Subject: 400 W servo motor with holding brake, 60 mm face

We supply complete lift and feed axes to one large maker of assembly machines. They reopen our price every year, so we want our own AC servo motor: 400 W, 200 V class, with a holding brake and a 23-bit absolute encoder. We expect 100,000 a year.

Torque is 1.27 N m at 3,000 rpm and 3.82 N m for short peaks, with speed up to 6,000 rpm. Our drive gives 2.4 A rms continuously and 10.2 A at peak. Rotor inertia should stay under 0.4 kg cm². The brake must hold rated torque with no power and release on 24 V, 10% low, when hot. The encoder must keep its turn count on a battery in the cabinet.

The machines exist, so the mounting is fixed: 60 mm square face, 50 h7 pilot 3 mm high, four M4 bolts on a 70 mm circle, reached from behind. The shaft is 14 h6, 30 mm long, with an open keyway for a 5 x 5 key and an M5 thread in its end. A belt pulls 245 N across the middle of the shaft, and 98 N may push along it. Bearings should last 20,000 h at 3,000 rpm. Short leads end in plugs of 4.14 mm pitch: four ways for phases and earth, two for the brake, nine for the encoder.

Behind the mounting face we have 150 mm. Nothing rigid may stand more than 50 mm from the shaft's axis. Mass is 2.0 kg at most, as the motor often rides on the axis. Air reaches 40 °C, and coolant mist calls for IP65, except at the shaft and the plugs.

We can pay EUR 85 each in the first year, and 3% less each year after that. You are a motor works with a line of trained assemblers, but nobody there can shim or hand-fit. New tooling must pay for itself within two years.

## Design

## What the axis asks of the motor

400 W at 3,000 rpm is 400 / 314 = 1.27 N m. The peak is three times that. The belt pulls 15 mm ahead of the mounting face, so the front bearing carries more than the belt's own force. A lifted load hangs on the brake whenever power is off.

The 60 mm square fixes the diameter. Length has slack, but each extra millimetre of stack costs magnet, steel and copper. The price therefore asks for a short, well-filled winding.

## Torque from a 56 mm stator

A 56 mm stator leaves about 2 mm of wall at the middle of the flats. With a 30.9 mm bore and a 38 mm stack, rated torque needs 1.27 / 0.01545 = 82 N at the bore. Over π × 30.9 × 38 = 3,690 mm² that is 22 kPa, which is high for a motor cooled through its flange.

| Stator | For | Against |
|---|---|---|
| One-piece ring | fewer pieces | slot mouths of 1.5 mm barely admit a winding needle; less copper, so a longer stack |
| Twelve segments | each tooth is wound in the open | joints, and a ring to close |

I take the segments. Each tooth carries 60 turns of 0.475 mm wire. An undercut rib and groove hook neighbours together. Four coils in series per phase lose 3 × 2.4² × 2.32 Ω = 40 W cold.

The rotor has ten 3 mm magnets under a 0.2 mm sleeve, with a 0.45 mm air gap. At 6,000 rpm a 6.3 g magnet pulls outward with 0.0063 × 0.0133 × 628² = 33 N. Spread over about 250 mm² of bond, that is 0.13 MPa.

The frame is shrunk on, 0.09 mm tight. When both are 80 K warmer, aluminium outgrows steel by 56 × 80 × 11.5×10⁻⁶ = 0.05 mm, so 0.04 mm remains. Peak torque needs 3.82 / 0.028 = 136 N of friction there. The frame's bore has no tolerance yet. It comes off the 0.04 mm, and must be set so that enough grip is left.

## Where the brake sits

| Place | Bearing span | Front bearing load |
|---|---|---|
| Behind the rear bearing | 65 mm | 245 × 88.6 / 65 = 334 N |
| Between rotor and rear bearing | 97.9 mm | 245 × 121.5 / 97.9 = 304 N |

The second also keeps the encoder disc close to a bearing, instead of 33 mm further out. I choose it.

The front bearing is a 6002, the rear a 6001. With a 5.6 kN rating the front one lasts (5,600 / 304)³ = 6,250 million turns, or 34,700 h. The rear takes 59 N across and 98 + 50 N along, the 50 N from a wave washer. That is an equivalent load of about 285 N, and with 5.1 kN some 31,800 h. The rear bearing locates the shaft: the brake body clamps its outer ring against a shoulder. The front one floats.

The shaft's weakest place in bending is the 14.6 mm grinding groove under the front bearing's rear edge: 59 N × 94.4 mm / 305 mm³ = 18 MPa. Trebled for the notch, and with 6 MPa of shear at peak torque, it stays under 60 MPa. C45 bears some 250 MPa in reversed bending.

## Holding without power, releasing at 21.6 V

One friction face would need 1.27 / (0.0181 × 0.25) = 281 N of spring at low friction, too close to what a coil of this size can pull. Two faces halve it. Six springs of 25 N would give 150 × 2 × 0.0181 × 0.25 = 1.36 N m, but let a load drop once friction fell to 0.23. I fit six of 30 N. They give 180 × 2 × 0.0181 × 0.25 = 1.63 N m, 2.3 N m at friction 0.35, and still 1.30 N m at 0.20. I estimate the hot coil's pull at 350 N across the new gap.

Nobody on the line can shim, so ground and faced sizes set the 0.15 mm gap. Spacer and armature are held to ±0.01 and the disc to ±0.03, so it stays between 0.10 and 0.20 mm. The disc slides on a 22 mm square hub, which is keyed and pressed on the shaft.

## Reading 23 bits in 20 mm

A lamp on one side of the disc and a reader on the other would need two aligned pieces and more depth. One reflective chip does both jobs: 512 lines × 2¹⁴ steps = 2²³. It sits 1.7 mm from the glass disc. A Hall chip in the middle of the board counts turns on the battery, from a ring magnet in the disc's hub. Magnet and board lie 1.6 mm apart, so the 0.9 mm chip leaves 0.7 mm. By the radii and thickness of a 1.2 T ring, the field along the shaft grows there by about 1.2 / 4 × 0.122 = 0.037 T for each millimetre off the axis, so cells 1 mm out see some 37 mT. I order the chip for 25 mT, and the supplier has to confirm that.

## Housings the price allows

A die-cast frame needs draft. At 1° over 64.5 mm that is 1.1 mm, while the wall under the label panels is 1.85 mm. Extrusion has no draft, and it forms the corner channels for the M4 bolts at no cost. The flange is short and full of detail, so it is cast. Bearings sit directly in aluminium, which saves two steel liners.

| Pieces | Material | Process and what it asks |
|---|---|---|
| Flange | aluminium A380 | die-cast, turned; draft, ribs instead of thick metal |
| Frame, brake housing | aluminium 6063-T6 | extruded, bored; a constant outline along each |
| Stator and rotor sheets | M400-50A | progressive die; pegs lock the stacks |
| Shaft | C45 | turned, milled, ground; run-outs for the wheel |
| Brake body | C10C | cold-formed cup, machined, ground |
| Armature, brake plate | DC01 | stamped, ground |
| Brake hub | sintered steel | pressed with square and keyway |
| Friction disc | phenolic | moulded, both linings faced |
| Insulators, bobbin, covers | PBT-GF30 V0 | moulded; even walls, draft |
| Encoder base | PPS-GF40 | moulded with posts and dowels |
| Disc hub | aluminium 6061-T6 | turned; seats cut in one chucking |
| Brake springs | spring steel | coiled |
| Seals | NBR; silicone under the cover | moulded |

Bearings, magnets, the wave washer, both encoder chips, code disc, screws, inner plugs and outer plugs are bought.

## Leads and sealing

Phase and brake leads share one 7.2 mm cable. It enters a cap on top of the frame, where both inner plugs reach their sockets through one window. A crimped ferrule between two walls of the cap takes pull and twist. The earth lead is the longest, so it strains last. The encoder's 5.5 mm cable leaves by a sloping hood on the rear cover, through a rubber bush. O-rings close both housing spigots.

## Assembly and service

1. Wind the segments, close the ring on a mandrel, solder the connection board, shrink the frame over it.
2. Build the rotor and balance it by drilling its end rings.
3. Close the brake round a square mandrel, so that its disc is centred, then slide it on the hub in the open. Fit the rear bearing, circlip and brake housing.
4. Screw the flange on the frame, and lead the rotor in from behind.
5. Fit the encoder, then its cover, then the power cap.

With the cover off, the encoder board comes out after its plug and three screws. The power cable comes off once its cap is lifted, the earth screw is out and both inner plugs are pulled.

## Check against the brief

| Target | Result | Verdict |
|---|---|---|
| 1.27 / 3.82 N m | estimate 1.37 at 2.4 A, 3.96 at 10.2 A | to be tested |
| 6,000 rpm | drive must weaken the field from about 5,200 | to be tested, once the buyer confirms that his drive does this |
| Inertia under 0.4 kg cm² | about 0.31 | met by calculation |
| Brake holds 1.27 N m | 1.63 at friction 0.25, 1.30 at 0.20 | to be tested |
| Release at 21.6 V, hot | 350 N estimated at a 0.15 mm gap, but perhaps only 350 × (0.15 / 0.20)² = 197 N at 0.20 mm, against 180 N of spring | to be tested at 0.20 mm |
| 23 bits, turn count | 2²³ steps; battery-backed Hall counter, with about 37 mT where 25 mT is asked | resolution met; accuracy and turn count to be tested |
| 20,000 h | 31,800 h at the worse bearing | rating life met; grease to be tested |
| 150 mm long | 133 mm | met |
| 50 mm from axis | about 45 mm, at the power cap's upper edges | met |
| 2.0 kg | 1.7 kg | met |
| Mounting, shaft, plugs | as given; the shaft steps up at the face itself, as a step 0.5 mm ahead of it would leave only 29.5 mm of 14 h6 | met |
| IP65, 40 °C | sealed joints; winding temperature at 40 °C not calculated | heat to be worked out, both to be tested |
| No shimming or hand-fitting | brake gap 0.10 to 0.20 mm as built; the code disc is centred by its track while the glue is wet | shimming met; centring needs a fixture, to be tested |
| EUR 85, 3% a year, tooling | served by extrusions, plain bearing seats, moulded covers | not costed; unit cost and the two-year payback must be worked out before tools are ordered |

Brake torque falls below target if friction drops under 0.20, and a lifted load could then drop. The motor's manual must therefore have the drive put rated torque on the closed brake at each start, and lift nothing if the shaft slips. The buyer hasn't yet said whether his drive can. The 30 N springs also leave the coil little reserve for wear: by the same estimate it releases up to a gap of 0.15 × √(350 / 180) = 0.21 mm, and a new brake may already have 0.20 mm. This stays open: before production the coil needs more pull, or the brake a smaller gap.

Weak spots, of which I accept only the first:
- The brake lets the shaft turn about 0.65° each way.
- At the tightest stator fit, 0.17 mm, mean hoop stress could reach 0.17 / 56 × 69,000 = 209 MPa, about the frame's yield. The label panels are thinner still. The stator's 0.08 mm band must be narrowed or the frame's alloy made stronger, and the grip must be proved there.
- The phase socket may reach about 115 °C. I order it for 125 °C, and the supplier has to confirm that.
- The optical chip may lie 0.38 mm off its track, where 0.4 is allowed, so its place must be measured on the first motors.

design.py (build123d, millimetres) builds the pieces and their assembly, and ends with product, the parts list, where each made piece names the folder of its shop programs. Its other words: bodies: what moves as one, the first standing still; joins: how the copies of a body hold; joints: a tree, each at 0 in the pose drawn; after: joints that move first; stops: copies that meet at the end of a range; springs: their two ends; cables: drawn only; order: each copy with the way it comes from, and how far; show: about six seconds of the product at work; stands: false if it is held, hung or bolted down; mounted: what a wall, door or bench holds; in_place: wound, tied or threaded where it sits; carries: the load of its use; yearly: how many are made in a year; spec: the ratings, loads, sizes and flows of such a product; drives: what moves each axis; tools: tool points with their payload; tolerances: datums, sizes and fits that matter, by piece. Part 1 of 2:

FILE: design.py
"""AC servo motor: 400 W, 200 V class, 60 mm flange, holding brake, 23-bit absolute encoder.

Pieces on the shaft's line are built with z running rearward and y up. A name that ends in _AT
is a station: the distance behind the mounting face.
"""
import math

from build123d import *


# Housing section, shared by frame, brake housing and cover
SIDE = 60
AXIS_HEIGHT = SIDE / 2
CHANNEL, CHANNEL_R, RIDGE_R = 10, 6, 2  # corner channels clear the M4 mounting bolts
PANEL_W, PANEL_DEPTH = 27, 0.2  # shallow label panel in both sides of the frame
TIE_CIRCLE, TIE_ANGLE = 62.4, 122  # housing screws, set like a pinwheel
LEAD_IN = 0.4
CLEAR = {2: 2.4, 2.5: 2.9, 3: 3.4}  # clearance holes
PITCH = {2: 0.4, 2.5: 0.45, 3: 0.5, 5: 0.8}

# Flange: the 60 mm servo face, pilot 50 h7, four M4 bolts on a 70 circle
FLANGE_T, FLANGE_R, CAST_DRAFT = 6.5, 5, 2
FLANGE_EDGE, PAD_BLEND = 0.5, 0.6  # cast edge round the mounting face, and the blend from each ear into the pad
PILOT_D, PILOT_H = 50, 3
MOUNT_CIRCLE, MOUNT_HOLE = 70, 4.5
RECESS_D, RECESS_FLOOR, PASSAGE_D = 28, 0.5, 18
NOTCH_W, NOTCH_DEPTH = 6.6, 3.3
BOSS_D, BOSS_END, CORE_DRAFT = 38, 12, 4  # bearing boss
POCKET_D, POCKET_FLOOR, RIBS, RIB_T = 51, 1.5, 6, 2.4  # ribbed pocket round the boss
SPIGOT_L, SPIGOT_PLAY = 3.5, 0.04
CORD, GROOVE_W, GROOVE_DEPTH = 1, 1.3, 0.8  # O-ring on each spigot
FRONT_TAP, REAR_TAP = 8, 6

# Bearings: bore, outside, width, inner ring's outside, outer ring's inside
FRONT_BEARING = (15, 32, 9, 20.4, 20.9)  # 6002, floats under the wave washer
REAR_BEARING = (12, 28, 8, 17.1, 17.7)  # 6001, locates the shaft; the brake body clamps its outer ring
JOURNAL_OVER, SEAT_OVER = 0.005, 0.012  # k5 journals, H7 seats
WASHER_AT, WAVE_OD, WAVE_ID, WAVE_T, WAVE_H = 2.5, 31.6, 26.4, 0.4, 1.6
WAVE_FREE, WAVE_PRESS = 3, 0.2  # free height, and how far it is drawn into the bearing
FRONT_BEARING_AT = WASHER_AT + WAVE_H
REAR_BEARING_AT, CLAMP_GAP = 102.5, 0.15  # the ring stands this far proud of its seat
CLIP_AT = REAR_BEARING_AT + REAR_BEARING[2]
SHAFT_CLIP_T, SHAFT_GROOVE_D, SHAFT_GROOVE_W = 1, 11.5, 1.1  # DIN 471, 12 x 1

# Frame and brake housing
FRAME_AT, SEAM_AT, BODY_END, MOTOR_END = 7.5, 72, 112.5, 133
FRAME_L, HOUSING_L = SEAM_AT - FRAME_AT, BODY_END - SEAM_AT
SHRINK_FIT, REAR_BORE = 0.09, 55  # 0.04 of the fit is left when the frame is 80 K warmer
WINDOW_AT, WINDOW_W, WINDOW_L, WINDOW_R = 64.5, 14, 7.6, 2.5  # both inner plugs go in by this window under the power cap
EARTH_AT, EARTH_OFF, EARTH_TURN = 65.2, 11, 100
BRAKE_BORE, WALL_AT, SHOULDER_D = 51, REAR_BEARING_AT + CLAMP_GAP, 24
EDGE_BREAK = 0.4

# Stator: 12 teeth; the die stacks each segment to its height within half a sheet
TEETH, STATOR_D, STATOR_BORE = 12, 56, 30.9
STATOR_BAND = [0, 0.08]  # under and over, on the outside of the closed ring
STACK_AT, STACK_L, SHEET = 18, 38, 0.5
SHEETS = round(STACK_L / SHEET)
STACK_END = STACK_AT + STACK_L
HALF_PITCH = 180 / TEETH
YOKE_X, TOOTH_W, TIP_W, TIP_X, TIP_SLOPE, SLOT_R = 24.4, 5.2, 6.6, 16.3, 30, 0.3
KEY_R, KEY_D, KEY_OUT, KEY_PLAY = 26.6, 1.4, 0.45, 0.1  # undercut rib and groove that hook neighbours together
LOCK_D, LOCK_H, LOCK_FIT, LOCK_X = 1.2, 0.2, 0.02, (18.6, 22.2)  # half-sheared pegs, pressed into the next sheet in the die
PEG_X, PEG_HOLE, PEG_D, PEG_L = 25.6, 1.2, 1.15, 1.8
LINER_T, LINER_LIP, LINER_FLAP, LINER_PLAY = 0.15, 1.55, 8.4, 0.02  # 1.7 or more over the film from any wire to the iron
LINER_LAP = 1.6  # beyond each end of the stack
LINER_L = STACK_L + 2 * LINER_LAP
FLOOR_T, FLOOR_W, WING_Z = 1.8, TOOTH_W - 0.1, LINER_LAP + 0.3  # end insulator
COIL_WINDOW = (TOOTH_W + 2 * LINER_T, STACK_L + 2 * FLOOR_T)
OUTER_WALL, INNER_WALL, UPSTAND = (1.6, 11, 5), (1, 7.6, 3.8), (1.1, 2, 6)  # thick, wide, high
COIL_X, COIL_GAP, COIL_BUILD = (16.6, 24.2), 0.2, 2.9  # 60 turns, 0.54 over the enamel, in layers of 14, 13, 14, 11 and 8; a sixth layer has room
WIRE_D, TAIL_R, TAIL_ANGLE = 0.475, (23.6, 19), 9  # a coil's start and its finish
RING_OD, RING_ID, RING_T, RING_AT = 52, 31.4, 1.2, STACK_END + OUTER_WALL[2]  # connection board; the rotor passes through it
COIL_HOLE, TAIL_L = 0.8, OUTER_WALL[2] + RING_T + 0.8
PHASE_SOCKET, PHASE_MOUTH, PHASE_Y, PHASE_PITCH = (14, 7.6, 2), (11, 5.5, 1.4), 20.6, 4  # Molex Pico-Lock 2.0, every second of 5 ways

# Rotor: 10 poles, 0.45 air gap; with magnets at 100 C, 1.37 N m at 2.4 A rms and 3.96 N m at 10.2 A peak
POLES, CORE_D, CORE_SEAT, CORE_FIT = 10, 23.4, 17, 0.04
CORE_BAND = [-0.03, 0.025]  # under and over, on the punched bore
POLE_RIB = (0.75, 0.6)  # wide, high
CORE_LOCK_CIRCLE = 20.2
MAGNET_T, MAGNET_SPAN, BOND = 3, 32, 0.05
SLEEVE_D, SLEEVE_T = 30, 0.2
BALANCE_T = 2  # end rings, drilled to balance the rotor
ROTOR_AT, ROTOR_L = STACK_AT - BALANCE_T, STACK_L + LOCK_H + 2 * BALANCE_T

# Shaft: 14 h6 with a keyway for a 5 x 5 key (DIN 6885) and an M5 end
SHAFT_D, SHAFT_OUT, STEP_AT = 14, 30, 0
KEYWAY_W, KEYWAY_DEPTH, KEYWAY_L, KEYWAY_TURN = 5, 3, 25, -45
END_TAP, END_TAP_L = 5, 10
COLLAR_D, COLLAR_AT = 19, FRONT_BEARING_AT + FRONT_BEARING[2]
HUB_SEAT, HUB_FIT, HUB_L, NECK_D, NECK_AT = 15, 0.025, 8, 14.4, 77.5
HUB_KEY, KEYSEAT_DEPTH, HUB_WAY_DEPTH = (3, 6), 1.8, 1.4  # DIN 6885 A 3 x 3 x 6
SHOULDER_BREAK = 0.2  # on the hub's bore and the shoulder that stops it
TAIL_D, TAIL_AT, TAIL_END, TAIL_PLAY, TAIL_TAP_L = 8, 113, 117.5, 0.02, 7.5
RELIEF_W, RELIEF_DEPTH = 1, 0.2  # run-out for the grinding wheel

# Brake: six springs of 30 N on two faces hold 2.3 N m at friction 0.35, and 1.63 N m at 0.25.
# Hot and at 21.6 V the coil pulls 350 N across the new gap, and beats the springs up to a gap of 0.21
BRAKE_D, BRAKE_L, BRAKE_HOLE = BRAKE_BORE - 0.1, 22, 15.5
POT_ID, POT_OD, POT_DEPTH = 26, 40.4, 18
BACK_RELIEF = (SHOULDER_D, 0.6)  # clears the bearing's inner ring and seal
LEAD_SLOT, LEAD_NOTCH, LEAD_NOTCH_R = 6.5, 9, 20.5
BRAKE_CIRCLE, SPACER_ANGLE, BRAKE_SCREW_ANGLE, SPRINGS = 45.6, 30, 45, 6
SPACER_TAP, BRAKE_TAP, BRAKE_COUNTERBORE = 7, 7, (6, 3.5)
SPRING_D, SPRING_WIRE, SPRING_COILS, SPRING_FREE = 3.2, 0.63, 14, 17.6
SPRING_POCKET, SPRING_DEPTH = 3.5, 13
AIR_GAP, ARMATURE_T, DISC_T, PLATE_T = 0.15, 3.6, 4.5, 2.6
GROUND_BAND, FACED_BAND = 0.01, 0.03  # plus or minus: on armature and spacers, and on the disc
PLATE_D, PLATE_HOLE, ARMATURE_HOLE, NOTCH_R = 50.4, 31, 16, 1.5
DISC_D, LINING_ID, LINING_H, DISC_LEAD_IN = 40.2, 32, 0.3, 0.8
HUB_FLATS, HUB_R, HUB_PLAY, HUB_CLEAR = 22, 2.5, 0.15, 0.4  # with the spacers' play, 0.65 degrees of backlash each way
SPACER_D, SPACER_HOLE, SPACER_PLAY = 4.5, 2.7, 0.1
SPACER_L = AIR_GAP + ARMATURE_T + DISC_T
SPRING_L = SPRING_DEPTH + AIR_GAP
BOBBIN_L, BOBBIN_T, BOBBIN_PLAY = 17.6, 0.9, 0.2
BOBBIN_R = 0.5  # where the cheeks meet the barrel; the bore's mouths have one wall more
BRAKE_AT = REAR_BEARING_AT - BRAKE_L
ARMATURE_AT = BRAKE_AT - AIR_GAP - ARMATURE_T
DISC_AT = ARMATURE_AT - DISC_T
PLATE_AT = DISC_AT - PLATE_T
HUB_AT = ARMATURE_AT - HUB_CLEAR - HUB_L
BOBBIN_AT = BRAKE_AT + POT_DEPTH - BOBBIN_L
GUIDE_W, GUIDE_H, GUIDE_T, GUIDE_Y = LEAD_SLOT - 0.2, 4.2, 0.9, LEAD_NOTCH_R + 0.2  # tray that keeps the coil's leads off the disc
BRAKE_SOCKET, BRAKE_MOUTH, BRAKE_SOCKET_AT, BRAKE_PITCH = (4.25, 5.5, 3.4), (3.2, 3, 2.3), 64.7, 1.25  # Molex PicoBlade, 2 ways

# Encoder; heights count from the housing's rear face.
# One chip lights and reads a reflective disc. It works 1.25 to 2.25 from the disc and up to 0.4 off its track
BASE_D, BASE_T, BASE_HOLE = 51.4, 2, 20.6
BASE_SPIGOT, BASE_PLAY = 1.5, 0.25  # with dowels and soldering, the chip lies within 0.38 of its track
BASE_CIRCLE, BASE_ANGLE, BASE_TAP = 45.6, 90, 5.5
RIM_ID, RIM_T, RIM_H = 36, 1.6, 10.5
POST_CIRCLE, POST_ANGLE, POST_D, POST_H = 40, 30, 4.8, 11.3  # 1.7 between disc and chip
PILOT_HOLE, PILOT_DEPTH = 1.75, 6  # for 2.2 tapping screws
DOWEL_D, DOWEL_HOLE, DOWEL_POST, DOWEL_ANGLE = 2, 2.1, 3.2, 60  # two moulded pins locate the board
TRACK_R, CODE_OD, CODE_ID, CODE_T, CODE_H = 14.5, 34, 14, 1, 7.7
DISC_HUB_AT, DISC_HUB_D, DISC_HUB_FLANGE, DISC_HUB_WEB = TAIL_AT + 0.5, 12, (19, 1.5), 1.5
TURN_MAGNET = (12, 6, 2)
SENSOR = (5, 5, 0.9)
TURN_COUNTER = (3, 3, 0.9)  # on the shaft's line, 0.7 from the turn magnet
BOARD_D, PCB_T = 46, 1.6
BOARD_AT, CODE_AT = BODY_END + POST_H, BODY_END + CODE_H
SOCKET, SOCKET_MOUTH, SOCKET_Y = (9, 4.25, 2.9), (7.2, 3, 1.9), 9  # JST SH, 7 ways, side entry
PLUG_GRIP, PLUG_OUT = 0.04, 2  # the inner plugs' friction lock, and what stands out of their sockets

# Encoder cover and its cable hood
GASKET_T, GASKET_GAP = 1.2, 0.9
COVER_AT = BODY_END + GASKET_GAP
COVER_L, COVER_WALL, DRAFT = MOTOR_END - COVER_AT, 2.2, 1
SHUT_OFF = 3  # lean of the screws' notches and the cable's arch, where the mould's halves shut on each other
COVER_FLOOR_R, COVER_CORNER_R = COVER_WALL / 2, 1.5  # inside: round the floor, and beside each boss
COVER_CIRCLE, COVER_ANGLE, COVER_TAP = 61, 58, 6
COVER_COUNTERBORE, COVER_PAD = (4.9, 9), 4.6
HEAD_NOTCH = (6.8, 4)  # wide, deep: room for the housing screws
HOOD_W, HOOD_SLOPE, HOOD_FRONT, HOOD_RIDGE, HOOD_REAR, HOOD_BLEND = 23.5, 25, 32.3, 14.7, 36.5, 0.5
CLAMP_Z, CLAMP, CLAMP_HOLE, CLAMP_SCREWS = 7.9, (22, 13.6, 2), 7.6, 16
BUSH, BUSH_SQUEEZE, PLUG_WAY = (9.6, 8.6, 3.4), 0.4, (8.8, 6.4)
HOOD_POCKETS = [(3.7, 3, 2.8), (9, 1.2, 4)]  # middle, width and length
INSERT_D, INSERT_L = 3, 4  # stock M2 insert, pressed in hot; its knurl stands proud of this size and melts its way
INSERT_HOLE = (INSERT_D, INSERT_L + 1)
ENCODER_CABLE, BUSH_BORE = 5.5, 5

# Power cap: x forward from its screws, z up from the frame
CAP_AT, CAP_FRONT, CAP_REAR, CAP_W, CAP_H = 55.5, 13.5, 18.5, 35, 12.7
CAP_SHOULDER, CAP_SIDE_IN, CAP_REAR_IN, CAP_WALL = 5.6, 2.5, 8, 1.8
CAP_CORNER_R = 0.6
CAP_INSIDE_R, CAP_ROOF_R, CAP_ROOT_R = 1.2, CAP_WALL / 2, 0.5  # inside: up the corners, round the roof, at the roots of ribs and wells
CAP_SCREWS, CAP_NOTCH, CAP_PAD = 26, 7, 4
POWER_CABLE, CABLE_Z = 7.2, 4.9
ARCH_R = POWER_CABLE / 2 + 0.2
GRIP, GRIP_BORE, CAP_LAND = (4, 11), 6.5, 2.8  # the seal's cable grip (long, wide), its bore and its land
CRADLE_T, CRADLE_SQUEEZE = 1.2, 0.2  # two walls that close on the grip's sides
FERRULE, FERRULE_BORE, FERRULE_X = (9, 3.5), 6.6, 4  # crimped on the jacket: across its flats and long
BULKHEAD_T, BULKHEAD_PLAY = 1.4, 0.15  # two forked walls take the ferrule's pull and push
SEAL_REAR, SEAL_RIB = SEAM_AT - CAP_AT - 0.3, (1.5, 0.7)  # the seal closes on the frame alone, under a rib: thick, and in from its edge
SKIRT_GAP = 0.3  # behind the seal the cap stands clear of the brake housing
CAP_SEAT, CAP_SEAT_D, CAP_WASHER = 4.9, 5.3, (5, 2.2, 0.3)  # sunk seats of the screws
CAP_TAP, CAP_DRILL = 3.4, 4  # blind, so that no water follows the screws into the frame
GRIP_FRONT = CAP_FRONT - CAP_WALL - 0.2

# Plugs: Mini-Universal MATE-N-LOK, 4.14 pitch
WAY_PITCH, PLUG_BACK, SILO_L, SILO_W, WAY_D, WAY_NECK = 4.14, 14, 9.7, 3.7, 2.9, 2.2
SHRINK_SLEEVE = (7.9, 20)  # across and long, over the end of the power cable's jacket

LOW = (Align.CENTER, Align.CENTER, Align.MIN)
HIGH = (Align.CENTER, Align.CENTER, Align.MAX)


def polar(radius, angle):
    return radius * math.cos(math.radians(angle)), radius * math.sin(math.radians(angle))


def pattern(circle, count, start=0):
    """Evenly spaced points on a pitch circle."""
    return [polar(circle / 2, start + 360 * k / count) for k in range(count)]


def tan(angle):
    return math.tan(math.radians(angle))


def turned(outline):
    """The solid of revolution about z of an outline of (diameter, z)."""
    with BuildPart() as solid:
        with BuildSketch(Plane.XZ):
            Polygon(*[(d / 2, z) for d, z in outline], align=None)
        revolve(axis=Axis.Z)
    return solid.part


def drill_depth(size, thread):
    """Full depth of the tap drill under a blind thread."""
    return thread + 3 * PITCH[size]


def tapped(size, thread, deep=None):
    """A blind tapped hole from z = 0 toward +z, with its drill's point."""
    core, deep = size - PITCH[size], deep or drill_depth(size, thread)
    return turned([(0, 0), (size, 0), (size, thread), (core, thread), (core, deep), (0, deep + core / 2 / tan(70))])


def on_face(points, z, flip=False):
    """Places on the face at z; flipped ones point toward -z."""
    return [Location((x, y, z), (180 * flip, 0, 0)) for x, y in points]


MOUNT_HOLES = pattern(MOUNT_CIRCLE, 4, 45)
TIES = pattern(TIE_CIRCLE, 4, TIE_ANGLE)
COVER_SCREWS = pattern(COVER_CIRCLE, 4, COVER_ANGLE)
BASE_SCREWS = pattern(BASE_CIRCLE, 3, BASE_ANGLE)
POSTS, DOWELS = pattern(POST_CIRCLE, 3, POST_ANGLE), pattern(POST_CIRCLE, 2, DOWEL_ANGLE)
SPACERS = pattern(BRAKE_CIRCLE, 3, SPACER_ANGLE)
BRAKE_SCREWS = pattern(BRAKE_CIRCLE, 3, BRAKE_SCREW_ANGLE)
SPRING_PLACES = pattern(BRAKE_CIRCLE, SPRINGS)
TOOTH_ANGLES = [HALF_PITCH * (2 * k + 1) for k in range(TEETH)]
TOOTH_LOCKS, CORE_LOCKS = [(x, 0) for x in LOCK_X], pattern(CORE_LOCK_CIRCLE, POLES // 2)
FRAME_BORE = STATOR_D - SHRINK_FIT


def housing_section(panels=False, fuller=0):
    with BuildSketch() as section:
        Rectangle(SIDE, SIDE)
        with GridLocations(SIDE, SIDE, 2, 2):
            RectangleRounded(2 * (CHANNEL - fuller), 2 * (CHANNEL - fuller), CHANNEL_R - fuller, mode=Mode.SUBTRACT)
        fillet([v for v in section.vertices() if max(abs(v.X), abs(v.Y)) > SIDE / 2 - 0.01], RIDGE_R)
        if panels:
            with GridLocations(SIDE, 0, 2, 1):
                Rectangle(2 * PANEL_DEPTH, PANEL_W, mode=Mode.SUBTRACT)
    return section.sketch


def spigot_outline(bore, root, way):
    """A spigot for that bore, from its root at z toward way (+1 or -1), with an O-ring groove."""
    d, floor, land = bore - SPIGOT_PLAY, bore - 2 * GROOVE_DEPTH, (SPIGOT_L - GROOVE_W) / 2
    steps = [(d, 0), (d, land), (floor, land), (floor, land + GROOVE_W), (d, land + GROOVE_W),
             (d, SPIGOT_L - LEAD_IN), (d - 2 * LEAD_IN, SPIGOT_L)]
    return [(across, root + way * z) for across, z in steps]


# ---------------------------------------------------------------- housings

# The cast trough between spigot and bearing boss, from the spigot's end to the boss's end
TROUGH = [(POCKET_D, FRAME_AT + SPIGOT_L), (POCKET_D - 2 * SPIGOT_L * tan(CORE_DRAFT), FRAME_AT),
          (BOSS_D + 2 * (BOSS_END - FRAME_AT) * tan(CORE_DRAFT), FRAME_AT), (BOSS_D, BOSS_END)]


def flange_pocket():
    """The bays between the ribs in the trough's floor."""
    with BuildPart() as pocket:
        with BuildSketch(Plane.XY.offset(FRAME_AT)) as bays:
            Circle(TROUGH[1][0] / 2)
            Circle(TROUGH[2][0] / 2, mode=Mode.SUBTRACT)
            with PolarLocations(POCKET_D / 2, RIBS):
                Rectangle(POCKET_D / 2, RIB_T, mode=Mode.SUBTRACT)
            fillet(bays.vertices(), 1.8)
        extrude(amount=POCKET_FLOOR - FRAME_AT, taper=CORE_DRAFT)
        fillet(pocket.edges().group_by(Axis.Z)[0], 1)
    return pocket.part


def flange_notches():
    """Open counterbores for the heads of the four flange screws."""
    x, y = TIES[0]
    with BuildPart() as notches:
        with BuildSketch(Plane.XY.offset(NOTCH_DEPTH)):
            with PolarLocations(0, 4), Locations((x, y + 3)):
                SlotCenterToCenter(6, NOTCH_W - 0.4, rotation=90)
        extrude(amount=-NOTCH_DEPTH - 1, taper=-CORE_DRAFT - 1)
    return notches.part


def flange_plate(stock=0):
    """The square plate with its four ears, and the pad that meets the frame."""
    with BuildPart() as plate:
        with BuildSketch(Plane.XY.offset(FLANGE_T)):
            RectangleRounded(SIDE, SIDE, FLANGE_R)
        extrude(amount=-FLANGE_T - stock, taper=CAST_DRAFT)
        add(flange_notches(), mode=Mode.SUBTRACT)
        chamfer(plate.faces().sort_by(Axis.Z)[0].edges(), FLANGE_EDGE + stock)
        extrude(Pos(0, 0, FLANGE_T) * housing_section(), FRAME_AT - FLANGE_T + stock, taper=CORE_DRAFT)
        loft([Pos(0, 0, FLANGE_T) * housing_section(fuller=PAD_BLEND), Pos(0, 0, FLANGE_T + PAD_BLEND) * offset(housing_section(), -0.1, mode=Mode.PRIVATE)])
    return plate.part


FRONT_SEAT, REAR_SEAT = FRONT_BEARING[1] + SEAT_OVER, REAR_BEARING[1] + SEAT_OVER
PILOT = [(PILOT_D - 2 * LEAD_IN, -PILOT_H), (PILOT_D, LEAD_IN - PILOT_H), (PILOT_D, 0)]
RECESS = [(RECESS_D, -PILOT_H), (RECESS_D, RECESS_FLOOR), (PASSAGE_D, RECESS_FLOOR), (PASSAGE_D, WASHER_AT)]
FRONT_POCKET = [(PASSAGE_D, WASHER_AT), (FRONT_SEAT, WASHER_AT), (FRONT_SEAT, BOSS_END - LEAD_IN), (FRONT_SEAT + 2 * LEAD_IN, BOSS_END)]


def make_flange():
    with BuildPart() as flange:
        add(flange_plate())
        add(turned([(0, 0), (0, -PILOT_H), *PILOT]))
        add(turned([(0, FLANGE_T), (FRAME_BORE - SPIGOT_PLAY, FLANGE_T), *spigot_outline(FRAME_BORE, FRAME_AT, 1), *TROUGH, (0, BOSS_END)]))
        add(flange_pocket(), mode=Mode.SUBTRACT)
        add(turned([(0, -PILOT_H), *RECESS, *FRONT_POCKET[1:], (0, BOSS_END)]), mode=Mode.SUBTRACT)
        with Locations(*MOUNT_HOLES):
            Hole(MOUNT_HOLE / 2)
        with Locations(*TIES):
            Hole(CLEAR[3] / 2)
    return flange.part


FRAME_TOP = Plane((0, SIDE / 2, -FRAME_AT), x_dir=(1, 0, 0), z_dir=(0, 1, 0))  # its y runs forward from the mounting face
FRAME_INSIDE = [(FRAME_BORE + 2 * LEAD_IN, 0), (FRAME_BORE, LEAD_IN), (FRAME_BORE, STACK_END - FRAME_AT), (REAR_BORE, STACK_END - FRAME_AT),
                (REAR_BORE, FRAME_L - LEAD_IN), (REAR_BORE + 2 * LEAD_IN, FRAME_L)]


def make_frame():
    with BuildPart() as frame:
        extrude(housing_section(panels=True), FRAME_L)
        add(turned([(0, 0), *FRAME_INSIDE, (0, FRAME_L)]), mode=Mode.SUBTRACT)
        with Locations(*TIES):
            add(tapped(3, FRONT_TAP), mode=Mode.SUBTRACT)
        with Locations(*on_face(TIES, FRAME_L, flip=True)):
            add(tapped(3, REAR_TAP), mode=Mode.SUBTRACT)
        with BuildSketch(FRAME_TOP):
            with Locations((0, -WINDOW_AT)):
                RectangleRounded(WINDOW_W, WINDOW_L, WINDOW_R)
            with Locations((EARTH_OFF, -EARTH_AT)):
                Circle(1.5)  # M3, earth
        extrude(amount=-8, mode=Mode.SUBTRACT)
        chamfer(max(frame.faces().sort_by(Axis.Y)[-1].inner_wires(), key=lambda wire: wire.length).edges(), EDGE_BREAK)
        with Locations(FRAME_TOP), Locations(*on_face([(side * CAP_SCREWS / 2, -CAP_AT) for side in (-1, 1)], 0, flip=True)):
            add(tapped(2, CAP_TAP, CAP_DRILL), mode=Mode.SUBTRACT)
    return frame.part


HOUSING_WALL = WALL_AT - SEAM_AT
HOUSING_INSIDE = [(BRAKE_BORE + 2 * LEAD_IN, -SPIGOT_L), (BRAKE_BORE, LEAD_IN - SPIGOT_L), (BRAKE_BORE, HOUSING_WALL),
                  (REAR_SEAT + 2 * LEAD_IN, HOUSING_WALL), (REAR_SEAT, HOUSING_WALL + LEAD_IN), (REAR_SEAT, CLIP_AT - SEAM_AT),
                  (SHOULDER_D, CLIP_AT - SEAM_AT), (SHOULDER_D, HOUSING_L)]


def make_brake_housing():
    with BuildPart() as housing:
        extrude(housing_section(), HOUSING_L)
        chamfer(housing.edges().group_by(Axis.Z)[-1], EDGE_BREAK)
        add(turned([(0, 0), *spigot_outline(REAR_BORE, 0, -1), (0, -SPIGOT_L)]))
        add(turned([(0, -SPIGOT_L), *HOUSING_INSIDE, (0, HOUSING_L)]), mode=Mode.SUBTRACT)
        with Locations(*TIES):
            Hole(CLEAR[3] / 2)
        with Locations(*on_face(BRAKE_SCREWS, HOUSING_L)):
            CounterBoreHole(CLEAR[3] / 2, BRAKE_COUNTERBORE[0] / 2, BRAKE_COUNTERBORE[1], HOUSING_L - HOUSING_WALL)
        with Locations(*on_face(COVER_SCREWS, HOUSING_L, flip=True)):
            add(tapped(2.5, COVER_TAP), mode=Mode.SUBTRACT)
        with Locations(*on_face(BASE_SCREWS, HOUSING_L, flip=True)):
            add(tapped(2.5, BASE_TAP), mode=Mode.SUBTRACT)
    return housing.part


# ---------------------------------------------------------------- stator

def make_stator_lamination():
    """One T-shaped segment, its tooth along x."""
    flank = TIP_X - (TIP_W - TOOTH_W) / 2 * tan(TIP_SLOPE)
    bore_end = (math.sqrt((STATOR_BORE / 2) ** 2 - (TIP_W / 2) ** 2), TIP_W / 2)
    with BuildPart() as lamination:
        with BuildSketch() as blank:
            with BuildLine():
                RadiusArc((STATOR_D / 2, 0), polar(STATOR_D / 2, HALF_PITCH), -STATOR_D / 2)
                Polyline(polar(STATOR_D / 2, HALF_PITCH), (YOKE_X, YOKE_X * tan(HALF_PITCH)), (YOKE_X, TOOTH_W / 2),
                         (TIP_X, TOOTH_W / 2), (flank, TIP_W / 2), bore_end)
                RadiusArc(bore_end, (STATOR_BORE / 2, 0), STATOR_BORE / 2)
                mirror(about=Plane.XZ)
            make_face()
            fillet([v for v in blank.vertices() if abs(abs(v.Y) - TOOTH_W / 2) < 0.01], SLOT_R)
            with Locations(Rot(0, 0, -HALF_PITCH) * Pos(KEY_R, -KEY_OUT)):
                Circle(KEY_D / 2)
            with Locations(Rot(0, 0, HALF_PITCH) * Pos(KEY_R, -KEY_OUT)):
                Circle((KEY_D + KEY_PLAY) / 2, mode=Mode.SUBTRACT)
            with Locations((PEG_X, 0)):
                Circle(PEG_HOLE / 2, mode=Mode.SUBTRACT)
        extrude(amount=SHEET)
        with Locations(*TOOTH_LOCKS):
            Cylinder(LOCK_D / 2, LOCK_H, align=LOW, mode=Mode.SUBTRACT)
        with Locations(*on_face(TOOTH_LOCKS, SHEET)):
            Cylinder((LOCK_D + LOCK_FIT) / 2, LOCK_H, align=LOW)
    return lamination.part


def liner_path():
    """The film's outer face: lip, tooth's flank, yoke, and a flap back along the middle of the slot."""
    tip, corner = Vector(TIP_X, TOOTH_W / 2), Vector(YOKE_X, YOKE_X * tan(HALF_PITCH) - LINER_PLAY)
    return [tip + polar(LINER_LIP, 90 + TIP_SLOPE), tip, Vector(YOKE_X, TOOTH_W / 2), corner, corner - polar(LINER_FLAP, HALF_PITCH)]


def make_slot_liner():
    """Folded film that wraps one side of a coil. Its flap stands open for winding, and then parts the coil from its neighbour."""
    with BuildPart() as liner:
        with BuildSketch():
            with BuildLine():
                FilletPolyline(*liner_path(), radius=SLOT_R)
                offset(amount=LINER_T, side=Side.LEFT)
            make_face()
        extrude(amount=LINER_L / 2, both=True)
    return liner.part


def lip_reliefs():
    """Room under the wings of the inner wall for the lips of the slot liners."""
    with BuildPart() as reliefs, Locations((TIP_X, 0)), GridLocations(0, FLOOR_W + 3, 1, 2):
        Box(4, 3, WING_Z, align=LOW)
    return reliefs.part


def make_end_insulator():
    """Lies on the tooth's end at z = 0 and carries the coil's end between two walls."""
    inner_x, outer_x = COIL_X[0] - 0.1 - INNER_WALL[0] / 2, YOKE_X + OUTER_WALL[0] / 2
    upstand_x = RING_OD / 2 + UPSTAND[0] / 2  # the twelve upstands centre the connection board
    with BuildPart() as insulator:
        with Locations(((inner_x + outer_x) / 2, 0)):
            Box(outer_x - inner_x, FLOOR_W, FLOOR_T, align=LOW)
        fillet(insulator.edges().filter_by(Axis.X).group_by(Axis.Z)[-1], 0.5)
        for x, (thick, wide, high) in ((outer_x, OUTER_WALL), (inner_x, INNER_WALL), (upstand_x, UPSTAND)):
            with BuildSketch(), Locations((x, 0)):
                RectangleRounded(thick, wide, 0.3)
            extrude(amount=high, taper=DRAFT / 2)
        with BuildSketch(), Locations((RING_OD / 2, 0)):
            Rectangle(1, UPSTAND[1])
        extrude(amount=OUTER_WALL[2], taper=DRAFT / 2)
        add(lip_reliefs(), mode=Mode.SUBTRACT)
        with Locations((PEG_X, 0)):  # peg into the stack
            Cone(PEG_D / 2 - PEG_L * tan(DRAFT), PEG_D / 2, PEG_L, align=HIGH)
        with BuildSketch(), Locations((sum(LOCK_X) / 2, 0)):  # window over the last sheet's pegs
            RectangleRounded(5.5, 2.2, 0.5)
        extrude(amount=FLOOR_T, mode=Mode.SUBTRACT)
    return insulator.part


def coil_ends(tooth):
    """Start and finish of that tooth's coil. Two teeth make a pair, and each has both ends on the side away from the other."""
    return [polar(radius, TOOTH_ANGLES[tooth] + (TAIL_ANGLE if tooth % 2 else -TAIL_ANGLE)) for radius in TAIL_R]


def wound_pack(side):
    """The wound pack, thicker toward the yoke, with its two ends standing rearward on one side."""
    full = (COIL_WINDOW[0] / 2 + COIL_BUILD + COIL_GAP) / tan(HALF_PITCH)
    with BuildPart() as coil:
        for x in (COIL_X[0], full, COIL_X[1]):
            build = min(x, full) * tan(HALF_PITCH) - COIL_GAP - COIL_WINDOW[0] / 2
            with BuildSketch(Plane.YZ.offset(x)):
                RectangleRounded(*[across + 2 * build for across in COIL_WINDOW], build + SLOT_R)
        loft(ruled=True)
        with BuildSketch(Plane.YZ):
            RectangleRounded(*COIL_WINDOW, SLOT_R)
        extrude(amount=YOKE_X, mode=Mode.SUBTRACT)
        with BuildSketch(Plane.XY.offset(STACK_L / 2 + TAIL_L)), Locations(*[polar(radius, side * TAIL_ANGLE) for radius in TAIL_R]):
            Circle(WIRE_D / 2)
        extrude(amount=FLOOR_T - TAIL_L)
    return coil.part


def make_stator_coil():
    return wound_pack(-1)


def make_paired_coil():
    return wound_pack(1)


def make_connection_board():
    with BuildPart() as board:
        with BuildSketch():
            Circle(RING_OD / 2)
            Circle(RING_ID / 2, mode=Mode.SUBTRACT)
            with Locations(*[end for tooth in range(TEETH) for end in coil_ends(tooth)]):
                Circle(COIL_HOLE / 2, mode=Mode.SUBTRACT)
        extrude(amount=RING_T)
    return board.part


def side_socket(size, mouth):
    """It stands on z = 0, and opens toward +y."""
    with BuildPart() as socket:
        Box(*size, align=LOW)
        with Locations((0, size[1] / 2, size[2] / 2)):
            Box(*mouth, align=(Align.CENTER, Align.MAX, Align.CENTER), mode=Mode.SUBTRACT)
    return socket.part


def side_plug(size, mouth):
    """The plug of that socket; its origin is the socket's mouth."""
    with BuildPart() as plug:
        Box(mouth[0] + PLUG_GRIP, mouth[1], mouth[2] + PLUG_GRIP, align=(Align.CENTER, Align.MAX, Align.CENTER))
        Box(mouth[0] + 0.8, PLUG_OUT, size[2] - 0.2, align=(Align.CENTER, Align.MIN, Align.CENTER))
    return plug.part


def make_phase_socket():
    return side_socket(PHASE_SOCKET, PHASE_MOUTH)


def make_phase_plug():
    return side_plug(PHASE_SOCKET, PHASE_MOUTH)


# ---------------------------------------------------------------- rotor

FRONT_JOURNAL, REAR_JOURNAL = FRONT_BEARING[0] + JOURNAL_OVER, REAR_BEARING[0] + JOURNAL_OVER
# Each step of the shaft: diameter, from, to, and the chamfer on the end that parts slide on from
SHAFT_STEPS = [(SHAFT_D, -SHAFT_OUT, STEP_AT, LEAD_IN), (FRONT_JOURNAL, STEP_AT, COLLAR_AT, (FRONT_JOURNAL - SHAFT_D) / 2),
               (COLLAR_D, COLLAR_AT, ROTOR_AT, 0), (CORE_SEAT + CORE_FIT, ROTOR_AT, HUB_AT, SHOULDER_BREAK + 0.1),
               (HUB_SEAT + HUB_FIT, HUB_AT, NECK_AT, (HUB_SEAT + HUB_FIT - NECK_D) / 2), (NECK_D, NECK_AT, REAR_BEARING_AT, 0),
               (REAR_JOURNAL, REAR_BEARING_AT, TAIL_AT, LEAD_IN), (TAIL_D - TAIL_PLAY, TAIL_AT, TAIL_END, LEAD_IN)]
# Each groove: floor diameter, from, width
SHAFT_GROOVES = [(FRONT_BEARING[0] - 2 * RELIEF_DEPTH, COLLAR_AT - RELIEF_W, RELIEF_W), (HUB_SEAT - 2 * RELIEF_DEPTH, HUB_AT, RELIEF_W),
                 (REAR_BEARING[0] - 2 * RELIEF_DEPTH, REAR_BEARING_AT, RELIEF_W), (SHAFT_GROOVE_D, CLIP_AT, SHAFT_GROOVE_W)]
CENTRE_D = {END_TAP: 5.6, 3: 3.6}  # 60 degree centres in the mouths of the end threads
KEYSEAT = Plane((0, HUB_SEAT / 2 - KEYSEAT_DEPTH, HUB_AT + (RELIEF_W + HUB_L) / 2), x_dir=(0, 0, 1), z_dir=(0, 1, 0))  # its floor


def shaft_outline():
    outline = []
    for d, start, end, c in SHAFT_STEPS:
        outline += [(d - 2 * c, start), (d, start + c), (d, end)] if end <= COLLAR_AT else [(d, start), (d, end - c), (d - 2 * c, end)]
    return list(dict.fromkeys((round(d, 3), round(z, 3)) for d, z in outline))


def make_shaft():
    with BuildPart() as shaft:
        add(turned([(0, -SHAFT_OUT), *shaft_outline(), (0, TAIL_END)]))
        for floor, start, width in SHAFT_GROOVES:
            add(turned([(floor, start), (COLLAR_D, start), (COLLAR_D, start + width), (floor, start + width)]), mode=Mode.SUBTRACT)
        for size, thread, place in ((END_TAP, END_TAP_L, Location((0, 0, -SHAFT_OUT))), (3, TAIL_TAP_L, Location((0, 0, TAIL_END), (180, 0, 0)))):
            with Locations(place):
                add(tapped(size, thread), mode=Mode.SUBTRACT)
                Cone(CENTRE_D[size] / 2, 0, CENTRE_D[size] / 2 / tan(30), align=LOW, mode=Mode.SUBTRACT)
        with BuildSketch(Plane((0, SHAFT_D / 2, -SHAFT_OUT), x_dir=(0, 0, 1), z_dir=(0, 1, 0))):
            SlotOverall(2 * KEYWAY_L, KEYWAY_W)
        extrude(amount=-KEYWAY_DEPTH, mode=Mode.SUBTRACT)
        with BuildSketch(KEYSEAT):  # for the brake hub's key
            SlotOverall(HUB_KEY[1], HUB_KEY[0])
        extrude(amount=HUB_KEY[0], mode=Mode.SUBTRACT)
    return shaft.part


def make_hub_key():
    with BuildPart() as key:
        with BuildSketch():
            SlotOverall(HUB_KEY[1], HUB_KEY[0])
        extrude(amount=HUB_KEY[0])
        chamfer(key.edges().group_by(Axis.Z)[0] + key.edges().group_by(Axis.Z)[-1], 0.2)
    return key.part


def make_rotor_lamination():
    with BuildPart() as lamination:
        with BuildSketch():
            Circle(CORE_D / 2)
            with PolarLocations(CORE_D / 2, POLES, 180 / POLES):
                RectangleRounded(2 * POLE_RIB[1], POLE_RIB[0], 0.25)  # ribs that space the magnets
            Circle(CORE_SEAT / 2, mode=Mode.SUBTRACT)
        extrude(amount=SHEET)
        with Locations(*CORE_LOCKS):
            Cylinder(LOCK_D / 2, LOCK_H, align=LOW, mode=Mode.SUBTRACT)
        with Locations(*on_face(CORE_LOCKS, SHEET)):
            Cylinder((LOCK_D + LOCK_FIT) / 2, LOCK_H, align=LOW)
    return lamination.part


def make_rotor_magnet():
    with BuildPart() as magnet:
        with BuildSketch(Plane.XZ.rotated((0, 0, -MAGNET_SPAN / 2))), Locations((CORE_D / 2 + BOND, 0)):
            Rectangle(MAGNET_T, STACK_L, align=Align.MIN)
        revolve(axis=Axis.Z, revolution_arc=MAGNET_SPAN)
    return magnet.part


def tube(outside, inside, length):
    with BuildPart() as ring:
        with BuildSketch():
            Circle(outside / 2)
            Circle(inside / 2, mode=Mode.SUBTRACT)
        extrude(amount=length)
    return ring.part


def make_magnet_sleeve():
    return tube(SLEEVE_D, SLEEVE_D - 2 * SLEEVE_T, ROTOR_L)


def make_balance_ring():
    return tube(SLEEVE_D - 2 * (SLEEVE_T + BOND), CORE_SEAT, BALANCE_T)


# ---------------------------------------------------------------- brake

def pot_outline(stock=0):
    """Half the pot's section, from the pole end of its hole round to the back end."""
    relief = BRAKE_L - BACK_RELIEF[1]
    return [(BRAKE_HOLE, -stock), (POT_ID, -stock), (POT_ID, POT_DEPTH), (POT_OD, POT_DEPTH), (POT_OD, -stock), (BRAKE_D, -stock),
            (BRAKE_D, BRAKE_L - LEAD_IN), (BRAKE_D - 2 * (LEAD_IN + stock), BRAKE_L + stock), (BACK_RELIEF[0], BRAKE_L + stock),
            (BACK_RELIEF[0], relief), (BRAKE_HOLE, relief)]


def make_brake_body():
    """The magnet pot; its pole faces are at z = 0."""
    with BuildPart() as body:
        add(turned(pot_outline()))
        with Locations((0, POT_OD / 2)):  # slot for the lead guide
            Box(LEAD_SLOT, POT_OD - POT_ID - 2, POT_DEPTH, align=LOW, mode=Mode.SUBTRACT)
        with Locations(*SPRING_PLACES):
            Cylinder(SPRING_POCKET / 2, SPRING_DEPTH, align=LOW, mode=Mode.SUBTRACT)
        with Locations(*SPACERS):
            add(tapped(2.5, SPACER_TAP), mode=Mode.SUBTRACT)
        with Locations(*on_face(BRAKE_SCREWS, BRAKE_L, flip=True)):
            add(tapped(3, BRAKE_TAP), mode=Mode.SUBTRACT)
    return body.part


BOBBIN_BORE, BOBBIN_D = POT_ID + BOBBIN_PLAY, POT_OD - 2 * BOBBIN_PLAY
BARREL_D, CHEEK_ROOT = BOBBIN_BORE + 2 * (BOBBIN_T + 0.1), BOBBIN_T + 0.2


def bobbin_room(outside):
    """The winding space between the cheeks, which opens outward."""
    cheek = CHEEK_ROOT - (CHEEK_ROOT - BOBBIN_T) * (outside - BARREL_D) / (BOBBIN_D - BARREL_D)
    with BuildPart() as room:
        add(turned([(BARREL_D, CHEEK_ROOT), (outside, cheek), (outside, BOBBIN_L - cheek), (BARREL_D, BOBBIN_L - CHEEK_ROOT)]))
        fillet(room.edges().filter_by(GeomType.CIRCLE).sort_by(SortBy.RADIUS)[:2], BOBBIN_R)
    return room.part


def make_brake_bobbin():
    mouth = BOBBIN_BORE + BOBBIN_L * tan(DRAFT / 2)
    with BuildPart() as bobbin:
        add(turned([(mouth, 0), (BOBBIN_D, 0), (BOBBIN_D, BOBBIN_L), (mouth, BOBBIN_L), (BOBBIN_BORE, BOBBIN_L / 2)]))
        fillet(bobbin.edges().filter_by(GeomType.CIRCLE).group_by(SortBy.RADIUS)[1], BOBBIN_R + BOBBIN_T)
        add(bobbin_room(BOBBIN_D + 2), mode=Mode.SUBTRACT)
    return bobbin.part


def make_brake_coil():
    """1,450 turns of 0.224 wire, 67 ohms."""
    return bobbin_room(BOBBIN_D - 0.4)


GUIDE_L = BRAKE_AT + POT_DEPTH - BRAKE_SOCKET_AT
GUIDE_WINDOW = (3, 5, 5)  # wide, long, and its middle's distance from the rear end


def make_lead_guide():
    """An open tray, y forward from its rear end; the brake's socket stands in its front end."""
    foot = GUIDE_Y - BOBBIN_D / 2
    with BuildPart() as guide:
        with BuildSketch():
            Rectangle(GUIDE_W, GUIDE_L, align=(Align.CENTER, Align.MIN))
        extrude(amount=GUIDE_H, taper=DRAFT / 2)
        with BuildSketch(Plane.XY.offset(GUIDE_T)):
            Rectangle(GUIDE_W - 2 * GUIDE_T - 0.1, 2 * GUIDE_L + 2)
        extrude(amount=GUIDE_H, taper=-DRAFT / 2, mode=Mode.SUBTRACT)
        with BuildSketch(), Locations((0, GUIDE_WINDOW[2])):  # the coil's ends come up here
            RectangleRounded(*GUIDE_WINDOW[:2], 1)
        extrude(amount=GUIDE_T, mode=Mode.SUBTRACT)
        with Locations((0, 1), (0, BOBBIN_L - 0.6)):  # feet on the bobbin's cheeks
            Box(2, 1.2, foot, align=HIGH)
    return guide.part


def make_brake_socket():
    return side_socket(BRAKE_SOCKET, BRAKE_MOUTH)


def make_coil_plug():
    return side_plug(BRAKE_SOCKET, BRAKE_MOUTH)


def brake_plate_blank(hole, guided):
    """A ring with a notch for the leads, and, if guided, one for each spacer."""
    with BuildSketch() as blank:
        Circle(PLATE_D / 2)
        with Locations((0, LEAD_NOTCH_R + 4)):
            RectangleRounded(LEAD_NOTCH, 8, NOTCH_R, mode=Mode.SUBTRACT)
        if guided:
            with PolarLocations(BRAKE_CIRCLE / 2 + 3, 3, SPACER_ANGLE):
                SlotCenterToCenter(6, SPACER_D + SPACER_PLAY, mode=Mode.SUBTRACT)
        corners = [v for v in blank.vertices() if math.hypot(v.X, v.Y) > PLATE_D / 2 - 0.01 and abs(v.Y) > 0.01]
        fillet(corners, NOTCH_R)
        Circle(hole / 2, mode=Mode.SUBTRACT)
    return blank.sketch


def make_brake_armature():
    with BuildPart() as armature:
        extrude(brake_plate_blank(ARMATURE_HOLE, guided=True), ARMATURE_T)
    return armature.part


def make_brake_plate():
    with BuildPart() as plate:
        extrude(brake_plate_blank(PLATE_HOLE, guided=False), PLATE_T)
        with Locations(*SPACERS):
            Hole(SPACER_HOLE / 2)
    return plate.part


def make_friction_disc(stock=0):
    with BuildPart() as disc:
        with Locations((0, 0, -stock)):
            Cylinder(DISC_D / 2, DISC_T + 2 * stock, align=LOW)
        with Locations((0, 0, -stock), (0, 0, DISC_T + stock)):
            Cylinder(LINING_ID / 2, 2 * (LINING_H + stock), mode=Mode.SUBTRACT)
        with BuildSketch():
            RectangleRounded(HUB_FLATS + HUB_PLAY, HUB_FLATS + HUB_PLAY, HUB_R)
        extrude(amount=DISC_T, mode=Mode.SUBTRACT)
        chamfer([e for e in disc.edges() if abs(e.center().Z - LINING_H) < 0.01 and e.length < HUB_FLATS], DISC_LEAD_IN)
    return disc.part


def hub_bore(d):
    """With its keyway, which points at a corner of the square."""
    with BuildSketch() as bore:
        Circle(d / 2)
        Rectangle(HUB_SEAT / 2 + HUB_WAY_DEPTH, HUB_KEY[0] + 0.04, rotation=45, align=(Align.MIN, Align.CENTER))
    return bore.sketch


def hub_blank():
    """The square, with a lead-in at the end that enters the disc."""
    land = 0.15  # for the punch's rim
    with BuildPart() as blank:
        with BuildSketch():
            RectangleRounded(HUB_FLATS, HUB_FLATS, HUB_R)
        extrude(amount=HUB_L - LEAD_IN)
        with BuildSketch(Plane.XY.offset(HUB_L - LEAD_IN)):
            RectangleRounded(HUB_FLATS - 2 * land, HUB_FLATS - 2 * land, HUB_R - land)
        extrude(amount=LEAD_IN, taper=45)
    return blank.part


def make_brake_hub():
    with BuildPart() as hub:
        add(hub_blank())
        extrude(hub_bore(HUB_SEAT), HUB_L, mode=Mode.SUBTRACT)
        Cone(HUB_SEAT / 2 + SHOULDER_BREAK, HUB_SEAT / 2, SHOULDER_BREAK, align=LOW, mode=Mode.SUBTRACT)
    return hub.part


def make_brake_spacer():
    return tube(SPACER_D, SPACER_HOLE, SPACER_L)


def make_brake_spring():
    return tube(SPRING_D, SPRING_D - 2 * SPRING_WIRE, SPRING_L)


# ---------------------------------------------------------------- encoder

def make_encoder_base():
    spigot = SHOULDER_D - BASE_PLAY
    with BuildPart() as base:
        Cylinder(BASE_D / 2, BASE_T, align=LOW)
        add(turned([(0, 0), (spigot, 0), (spigot, LEAD_IN - BASE_SPIGOT), (spigot - 2 * LEAD_IN, -BASE_SPIGOT), (0, -BASE_SPIGOT)]))
        with BuildSketch(Plane.XY.offset(BASE_T)):  # dust rim round the disc
            Circle(RIM_ID / 2 + RIM_T)
            Circle(RIM_ID / 2, mode=Mode.SUBTRACT)
        extrude(amount=RIM_H - BASE_T, taper=DRAFT)
        for places, d in ((POSTS, POST_D), (DOWELS, DOWEL_POST)):
            with BuildSketch(Plane.XY.offset(BASE_T)), Locations(*places):
                Circle(d / 2)
            extrude(amount=POST_H - BASE_T, taper=DRAFT)
        with Locations(*on_face(DOWELS, POST_H)):
            add(turned([(0, 0), (DOWEL_D, 0), (DOWEL_D, PCB_T), (DOWEL_D - 2 * LEAD_IN, PCB_T + 2 * LEAD_IN), (0, PCB_T + 2 * LEAD_IN)]))
        Hole(BASE_HOLE / 2)
        with Locations(*BASE_SCREWS):
            Cylinder(CLEAR[2.5] / 2, BASE_T, align=LOW, mode=Mode.SUBTRACT)
        with BuildSketch(Plane.XY.offset(POST_H)), Locations(*POSTS):
            Circle(PILOT_HOLE / 2)
        extrude(amount=-PILOT_DEPTH, taper=0.5, mode=Mode.SUBTRACT)
    return base.part


DISC_HUB_L = CODE_AT + CODE_T - DISC_HUB_AT
DISC_HUB_FLOOR = TAIL_END - DISC_HUB_AT
DISC_SEAT, MAGNET_SEAT = CODE_AT - DISC_HUB_AT, DISC_HUB_L - TURN_MAGNET[2] / 2
MAGNET_POCKET, HEAD_ROOM = TURN_MAGNET[0] + 0.15, 6
DISC_HUB_OUTSIDE = [(DISC_HUB_D, 0), (DISC_HUB_D, DISC_SEAT - DISC_HUB_FLANGE[1]), (DISC_HUB_FLANGE[0], DISC_SEAT - DISC_HUB_FLANGE[1]),
                    (DISC_HUB_FLANGE[0], DISC_SEAT), (CODE_ID - 0.05, DISC_SEAT), (CODE_ID - 0.05, DISC_HUB_L)]
DISC_HUB_INSIDE = [(TAIL_D + 2 * LEAD_IN, 0), (TAIL_D, LEAD_IN), (TAIL_D, DISC_HUB_FLOOR), (CLEAR[3], DISC_HUB_FLOOR),
                   (CLEAR[3], DISC_HUB_FLOOR + DISC_HUB_WEB), (HEAD_ROOM, DISC_HUB_FLOOR + DISC_HUB_WEB), (HEAD_ROOM, MAGNET_SEAT),
                   (MAGNET_POCKET, MAGNET_SEAT), (MAGNET_POCKET, DISC_HUB_L)]


def make_disc_hub():
    return turned([*DISC_HUB_OUTSIDE, *DISC_HUB_INSIDE[::-1]])


def make_code_disc():
    return tube(CODE_OD, CODE_ID, CODE_T)


def make_turn_magnet():
    return tube(*TURN_MAGNET)


def make_optical_sensor():
    with BuildPart() as chip:
        Box(*SENSOR, align=LOW)
    return chip.part


def make_turn_counter():
    with BuildPart() as chip:
        Box(*TURN_COUNTER, align=LOW)
    return chip.part


def make_encoder_board():
    with BuildPart() as board:
        with BuildSketch():
            Circle(BOARD_D / 2)
            with Locations(*POSTS):
                Circle(CLEAR[2] / 2, mode=Mode.SUBTRACT)
            with Locations(*DOWELS):
                Circle(DOWEL_HOLE / 2, mode=Mode.SUBTRACT)
        extrude(amount=PCB_T)
    return board.part


def make_encoder_socket():
    return side_socket(SOCKET, SOCKET_MOUTH)

def make_board_plug():
    return side_plug(SOCKET, SOCKET_MOUTH)


# ---------------------------------------------------------------- cover and caps

# The hood's sloping seat, in the cover: x across, y down the slope, z along the cable
HOOD_SEAT = Plane((0, HOOD_FRONT + CLAMP_Z * tan(HOOD_SLOPE), CLAMP_Z), x_dir=(1, 0, 0),
                  z_dir=(0, *polar(1, -HOOD_SLOPE)))
BUSH_SEAT = HOOD_SEAT.offset(BUSH_SQUEEZE - BUSH[2])
CLAMP_HOLES = [(side * CLAMP_SCREWS / 2, 0) for side in (-1, 1)]
HOOD_TOP = HOOD_FRONT + HOOD_RIDGE * tan(HOOD_SLOPE)


def cover_opening():
    """The room in the cover, between the bosses of its eight lobes."""
    with BuildSketch() as opening:
        Rectangle(SIDE - 2 * COVER_WALL, SIDE - 2 * COVER_WALL)
        Circle(28.7, mode=Mode.INTERSECT)
        with Locations(*TIES):
            Circle(HEAD_NOTCH[0] / 2 + 1.7, mode=Mode.SUBTRACT)
        with Locations(*COVER_SCREWS):
            Circle(COVER_COUNTERBORE[0] / 2 + 1.8, mode=Mode.SUBTRACT)
    return opening.sketch


def head_notches():
    x, y = TIES[0]
    with BuildSketch() as notches:
        with PolarLocations(0, 4), Locations((x, y)):
            with Locations(polar(3, 125)):
                SlotCenterToCenter(6, HEAD_NOTCH[0], rotation=125)
    return notches.sketch


def hood_block(outline, blend=0):
    """An outline of (y, z), as wide as the hood, whose sides close in rearward."""
    with BuildPart() as hood:
        with BuildSketch(Plane.YZ):
            Polygon(*outline, align=None)
        extrude(amount=HOOD_W, both=True)
        with BuildSketch(Plane.XZ):
            rear = HOOD_W / 2 - COVER_L * tan(DRAFT)
            Polygon((-HOOD_W / 2, 0), (HOOD_W / 2, 0), (rear, COVER_L), (-rear, COVER_L), align=None)
        extrude(amount=-SIDE, mode=Mode.INTERSECT)
        if blend:
            fillet([e for e in hood.edges() if e.center().Y > SIDE / 2 and e.center().Z > HOOD_RIDGE + 0.1], blend)
    return hood.part


def cover_skin():
    foot = SIDE / 2 - COVER_WALL
    with BuildPart() as skin:
        extrude(housing_section(), COVER_L, taper=DRAFT)
        fillet(skin.edges().group_by(Axis.Z)[-1], 0.8)
        add(hood_block([(foot, 0), (HOOD_FRONT, 0), (HOOD_TOP, HOOD_RIDGE), (HOOD_REAR, COVER_L), (foot, COVER_L)], HOOD_BLEND))
    return skin.part


def cover_room():
    with BuildPart() as room:
        extrude(cover_opening(), COVER_L - COVER_WALL, taper=DRAFT)
        fillet(room.edges().filter_by_position(Axis.Z, 1, COVER_L - COVER_WALL - 1), COVER_CORNER_R)
        fillet(room.faces().sort_by(Axis.Z)[-1].edges(), COVER_FLOOR_R)
        extrude(head_notches(), HEAD_NOTCH[1], taper=SHUT_OFF)
    return room.part


def bush_wedge(height):
    """From the floor of its seat upward; the sloping ends close it on the cable."""
    with BuildPart() as wedge:
        for z in (0, height):
            with BuildSketch(Plane.XY.offset(z)):
                RectangleRounded(BUSH[0] + 2 * z * tan(2 * DRAFT), BUSH[1] + 2 * z * tan(HOOD_SLOPE + 2 * DRAFT), 1.5)
        loft()
    return wedge.part


def hood_passage():
    """The seat of the cable bush, and the way for the board plug below it."""
    with BuildPart() as passage:
        with Locations(BUSH_SEAT):
            add(bush_wedge(BUSH[2]))
        with BuildSketch(Plane.XZ.offset(-HOOD_FRONT - 3)), Locations((0, BUSH_SEAT.origin.Z + 0.2)):
            RectangleRounded(*PLUG_WAY, 1.2)
        extrude(amount=9, taper=DRAFT)
    return passage.part


def hood_pockets():
    """Blind pockets under the clamp: one before each boss, and a slit that cores the boss and leads the drill."""
    with BuildPart() as pockets:
        with BuildSketch(Plane.XZ.offset(-HOOD_TOP)):
            for z, wide, long in HOOD_POCKETS:
                with Locations((0, z)), GridLocations(CLAMP_SCREWS, 0, 2, 1):
                    RectangleRounded(wide, long, 0.4)
        extrude(amount=HOOD_TOP - SIDE / 2, taper=DRAFT / 2)
    return pockets.part


def cover_bores():
    """Counterbores for the cover's screws, and like bores that core out the other four lobes."""
    with BuildPart() as bores:
        for places, depth in ((COVER_SCREWS, COVER_COUNTERBORE[1]), (pattern(COVER_CIRCLE, 4, TIE_ANGLE), COVER_L - HEAD_NOTCH[1] - COVER_WALL)):
            with BuildSketch(Plane.XY.offset(COVER_L)), Locations(*places):
                Circle(COVER_COUNTERBORE[0] / 2 + 0.1)
            extrude(amount=-depth, taper=0.6)
        with BuildSketch(Plane.XY.offset(COVER_L)), Locations((0, SIDE / 2 + 2.2)), GridLocations(6.8, 0, 3, 1):  # back of the hood
            RectangleRounded(5.4, 5, 1)
        extrude(amount=HOOD_RIDGE - COVER_L, taper=DRAFT)
        with BuildSketch(Plane.XY.offset(-GASKET_GAP)), Locations(*COVER_SCREWS):
            Circle(CLEAR[2.5] / 2 - 0.1)
        extrude(amount=COVER_L, taper=-0.6)
    return bores.part


def cover_moulding():
    with BuildPart() as cover:
        add(cover_skin())
        add(cover_room(), mode=Mode.SUBTRACT)
        with Locations(*COVER_SCREWS):  # pads that limit the gasket's squeeze
            Cylinder(COVER_PAD / 2, GASKET_GAP, align=HIGH)
        add(hood_passage(), mode=Mode.SUBTRACT)
        add(hood_pockets(), mode=Mode.SUBTRACT)
        add(cover_bores(), mode=Mode.SUBTRACT)
    return cover.part


def make_encoder_cover():
    d, deep = INSERT_HOLE
    with BuildPart() as cover:
        add(cover_moulding())
        with Locations(HOOD_SEAT), Locations(*CLAMP_HOLES):  # drilled square to the seat for the inserts
            add(turned([(0, 0), (d, 0), (d, -deep), (0, -deep - d / 2 / tan(59))]), mode=Mode.SUBTRACT)
    return cover.part


def make_cover_gasket():
    with BuildPart() as gasket:
        with BuildSketch():
            add(housing_section())
            add(cover_opening(), mode=Mode.SUBTRACT)
            add(head_notches(), mode=Mode.SUBTRACT)
            with Locations(*COVER_SCREWS):
                Circle(COVER_PAD / 2 + 0.1, mode=Mode.SUBTRACT)
        extrude(amount=GASKET_T)
    return gasket.part


def make_cable_clamp():
    with BuildPart() as clamp:
        with BuildSketch():
            RectangleRounded(CLAMP[0], CLAMP[1], 0.6)
        extrude(amount=CLAMP[2], taper=3)
        fillet(clamp.edges().group_by(Axis.Z)[-1], 0.4)
        Hole(CLAMP_HOLE / 2)
        with Locations(*CLAMP_HOLES):
            Hole(CLEAR[2] / 2)
    return clamp.part


def make_cable_bush():
    with BuildPart() as bush:
        add(bush_wedge(BUSH[2]))
        Hole(BUSH_BORE / 2)
    return bush.part


def cap_solid(wall=0, corner=CAP_CORNER_R):
    """The cap's outside, or with a wall the room in it."""
    lean = (CAP_SHOULDER - GASKET_GAP) * tan(DRAFT)
    levels = [(GASKET_GAP, 0, 0, 0), (CAP_SHOULDER - 0.4 * wall, lean, lean, lean),
              (CAP_H - wall, 2.5 * lean, CAP_REAR_IN - 0.6 * wall, CAP_SIDE_IN - 0.3 * wall)]
    with BuildPart() as solid:
        for z, front, rear, side in levels:
            with BuildSketch(Plane.XY.offset(z)), Locations((CAP_FRONT - front - wall, 0)):
                RectangleRounded(CAP_FRONT + CAP_REAR - front - rear - 2 * wall, CAP_W - 2 * (side + wall), corner,
                                 align=(Align.MAX, Align.CENTER))
        loft(ruled=True)
    return solid.part
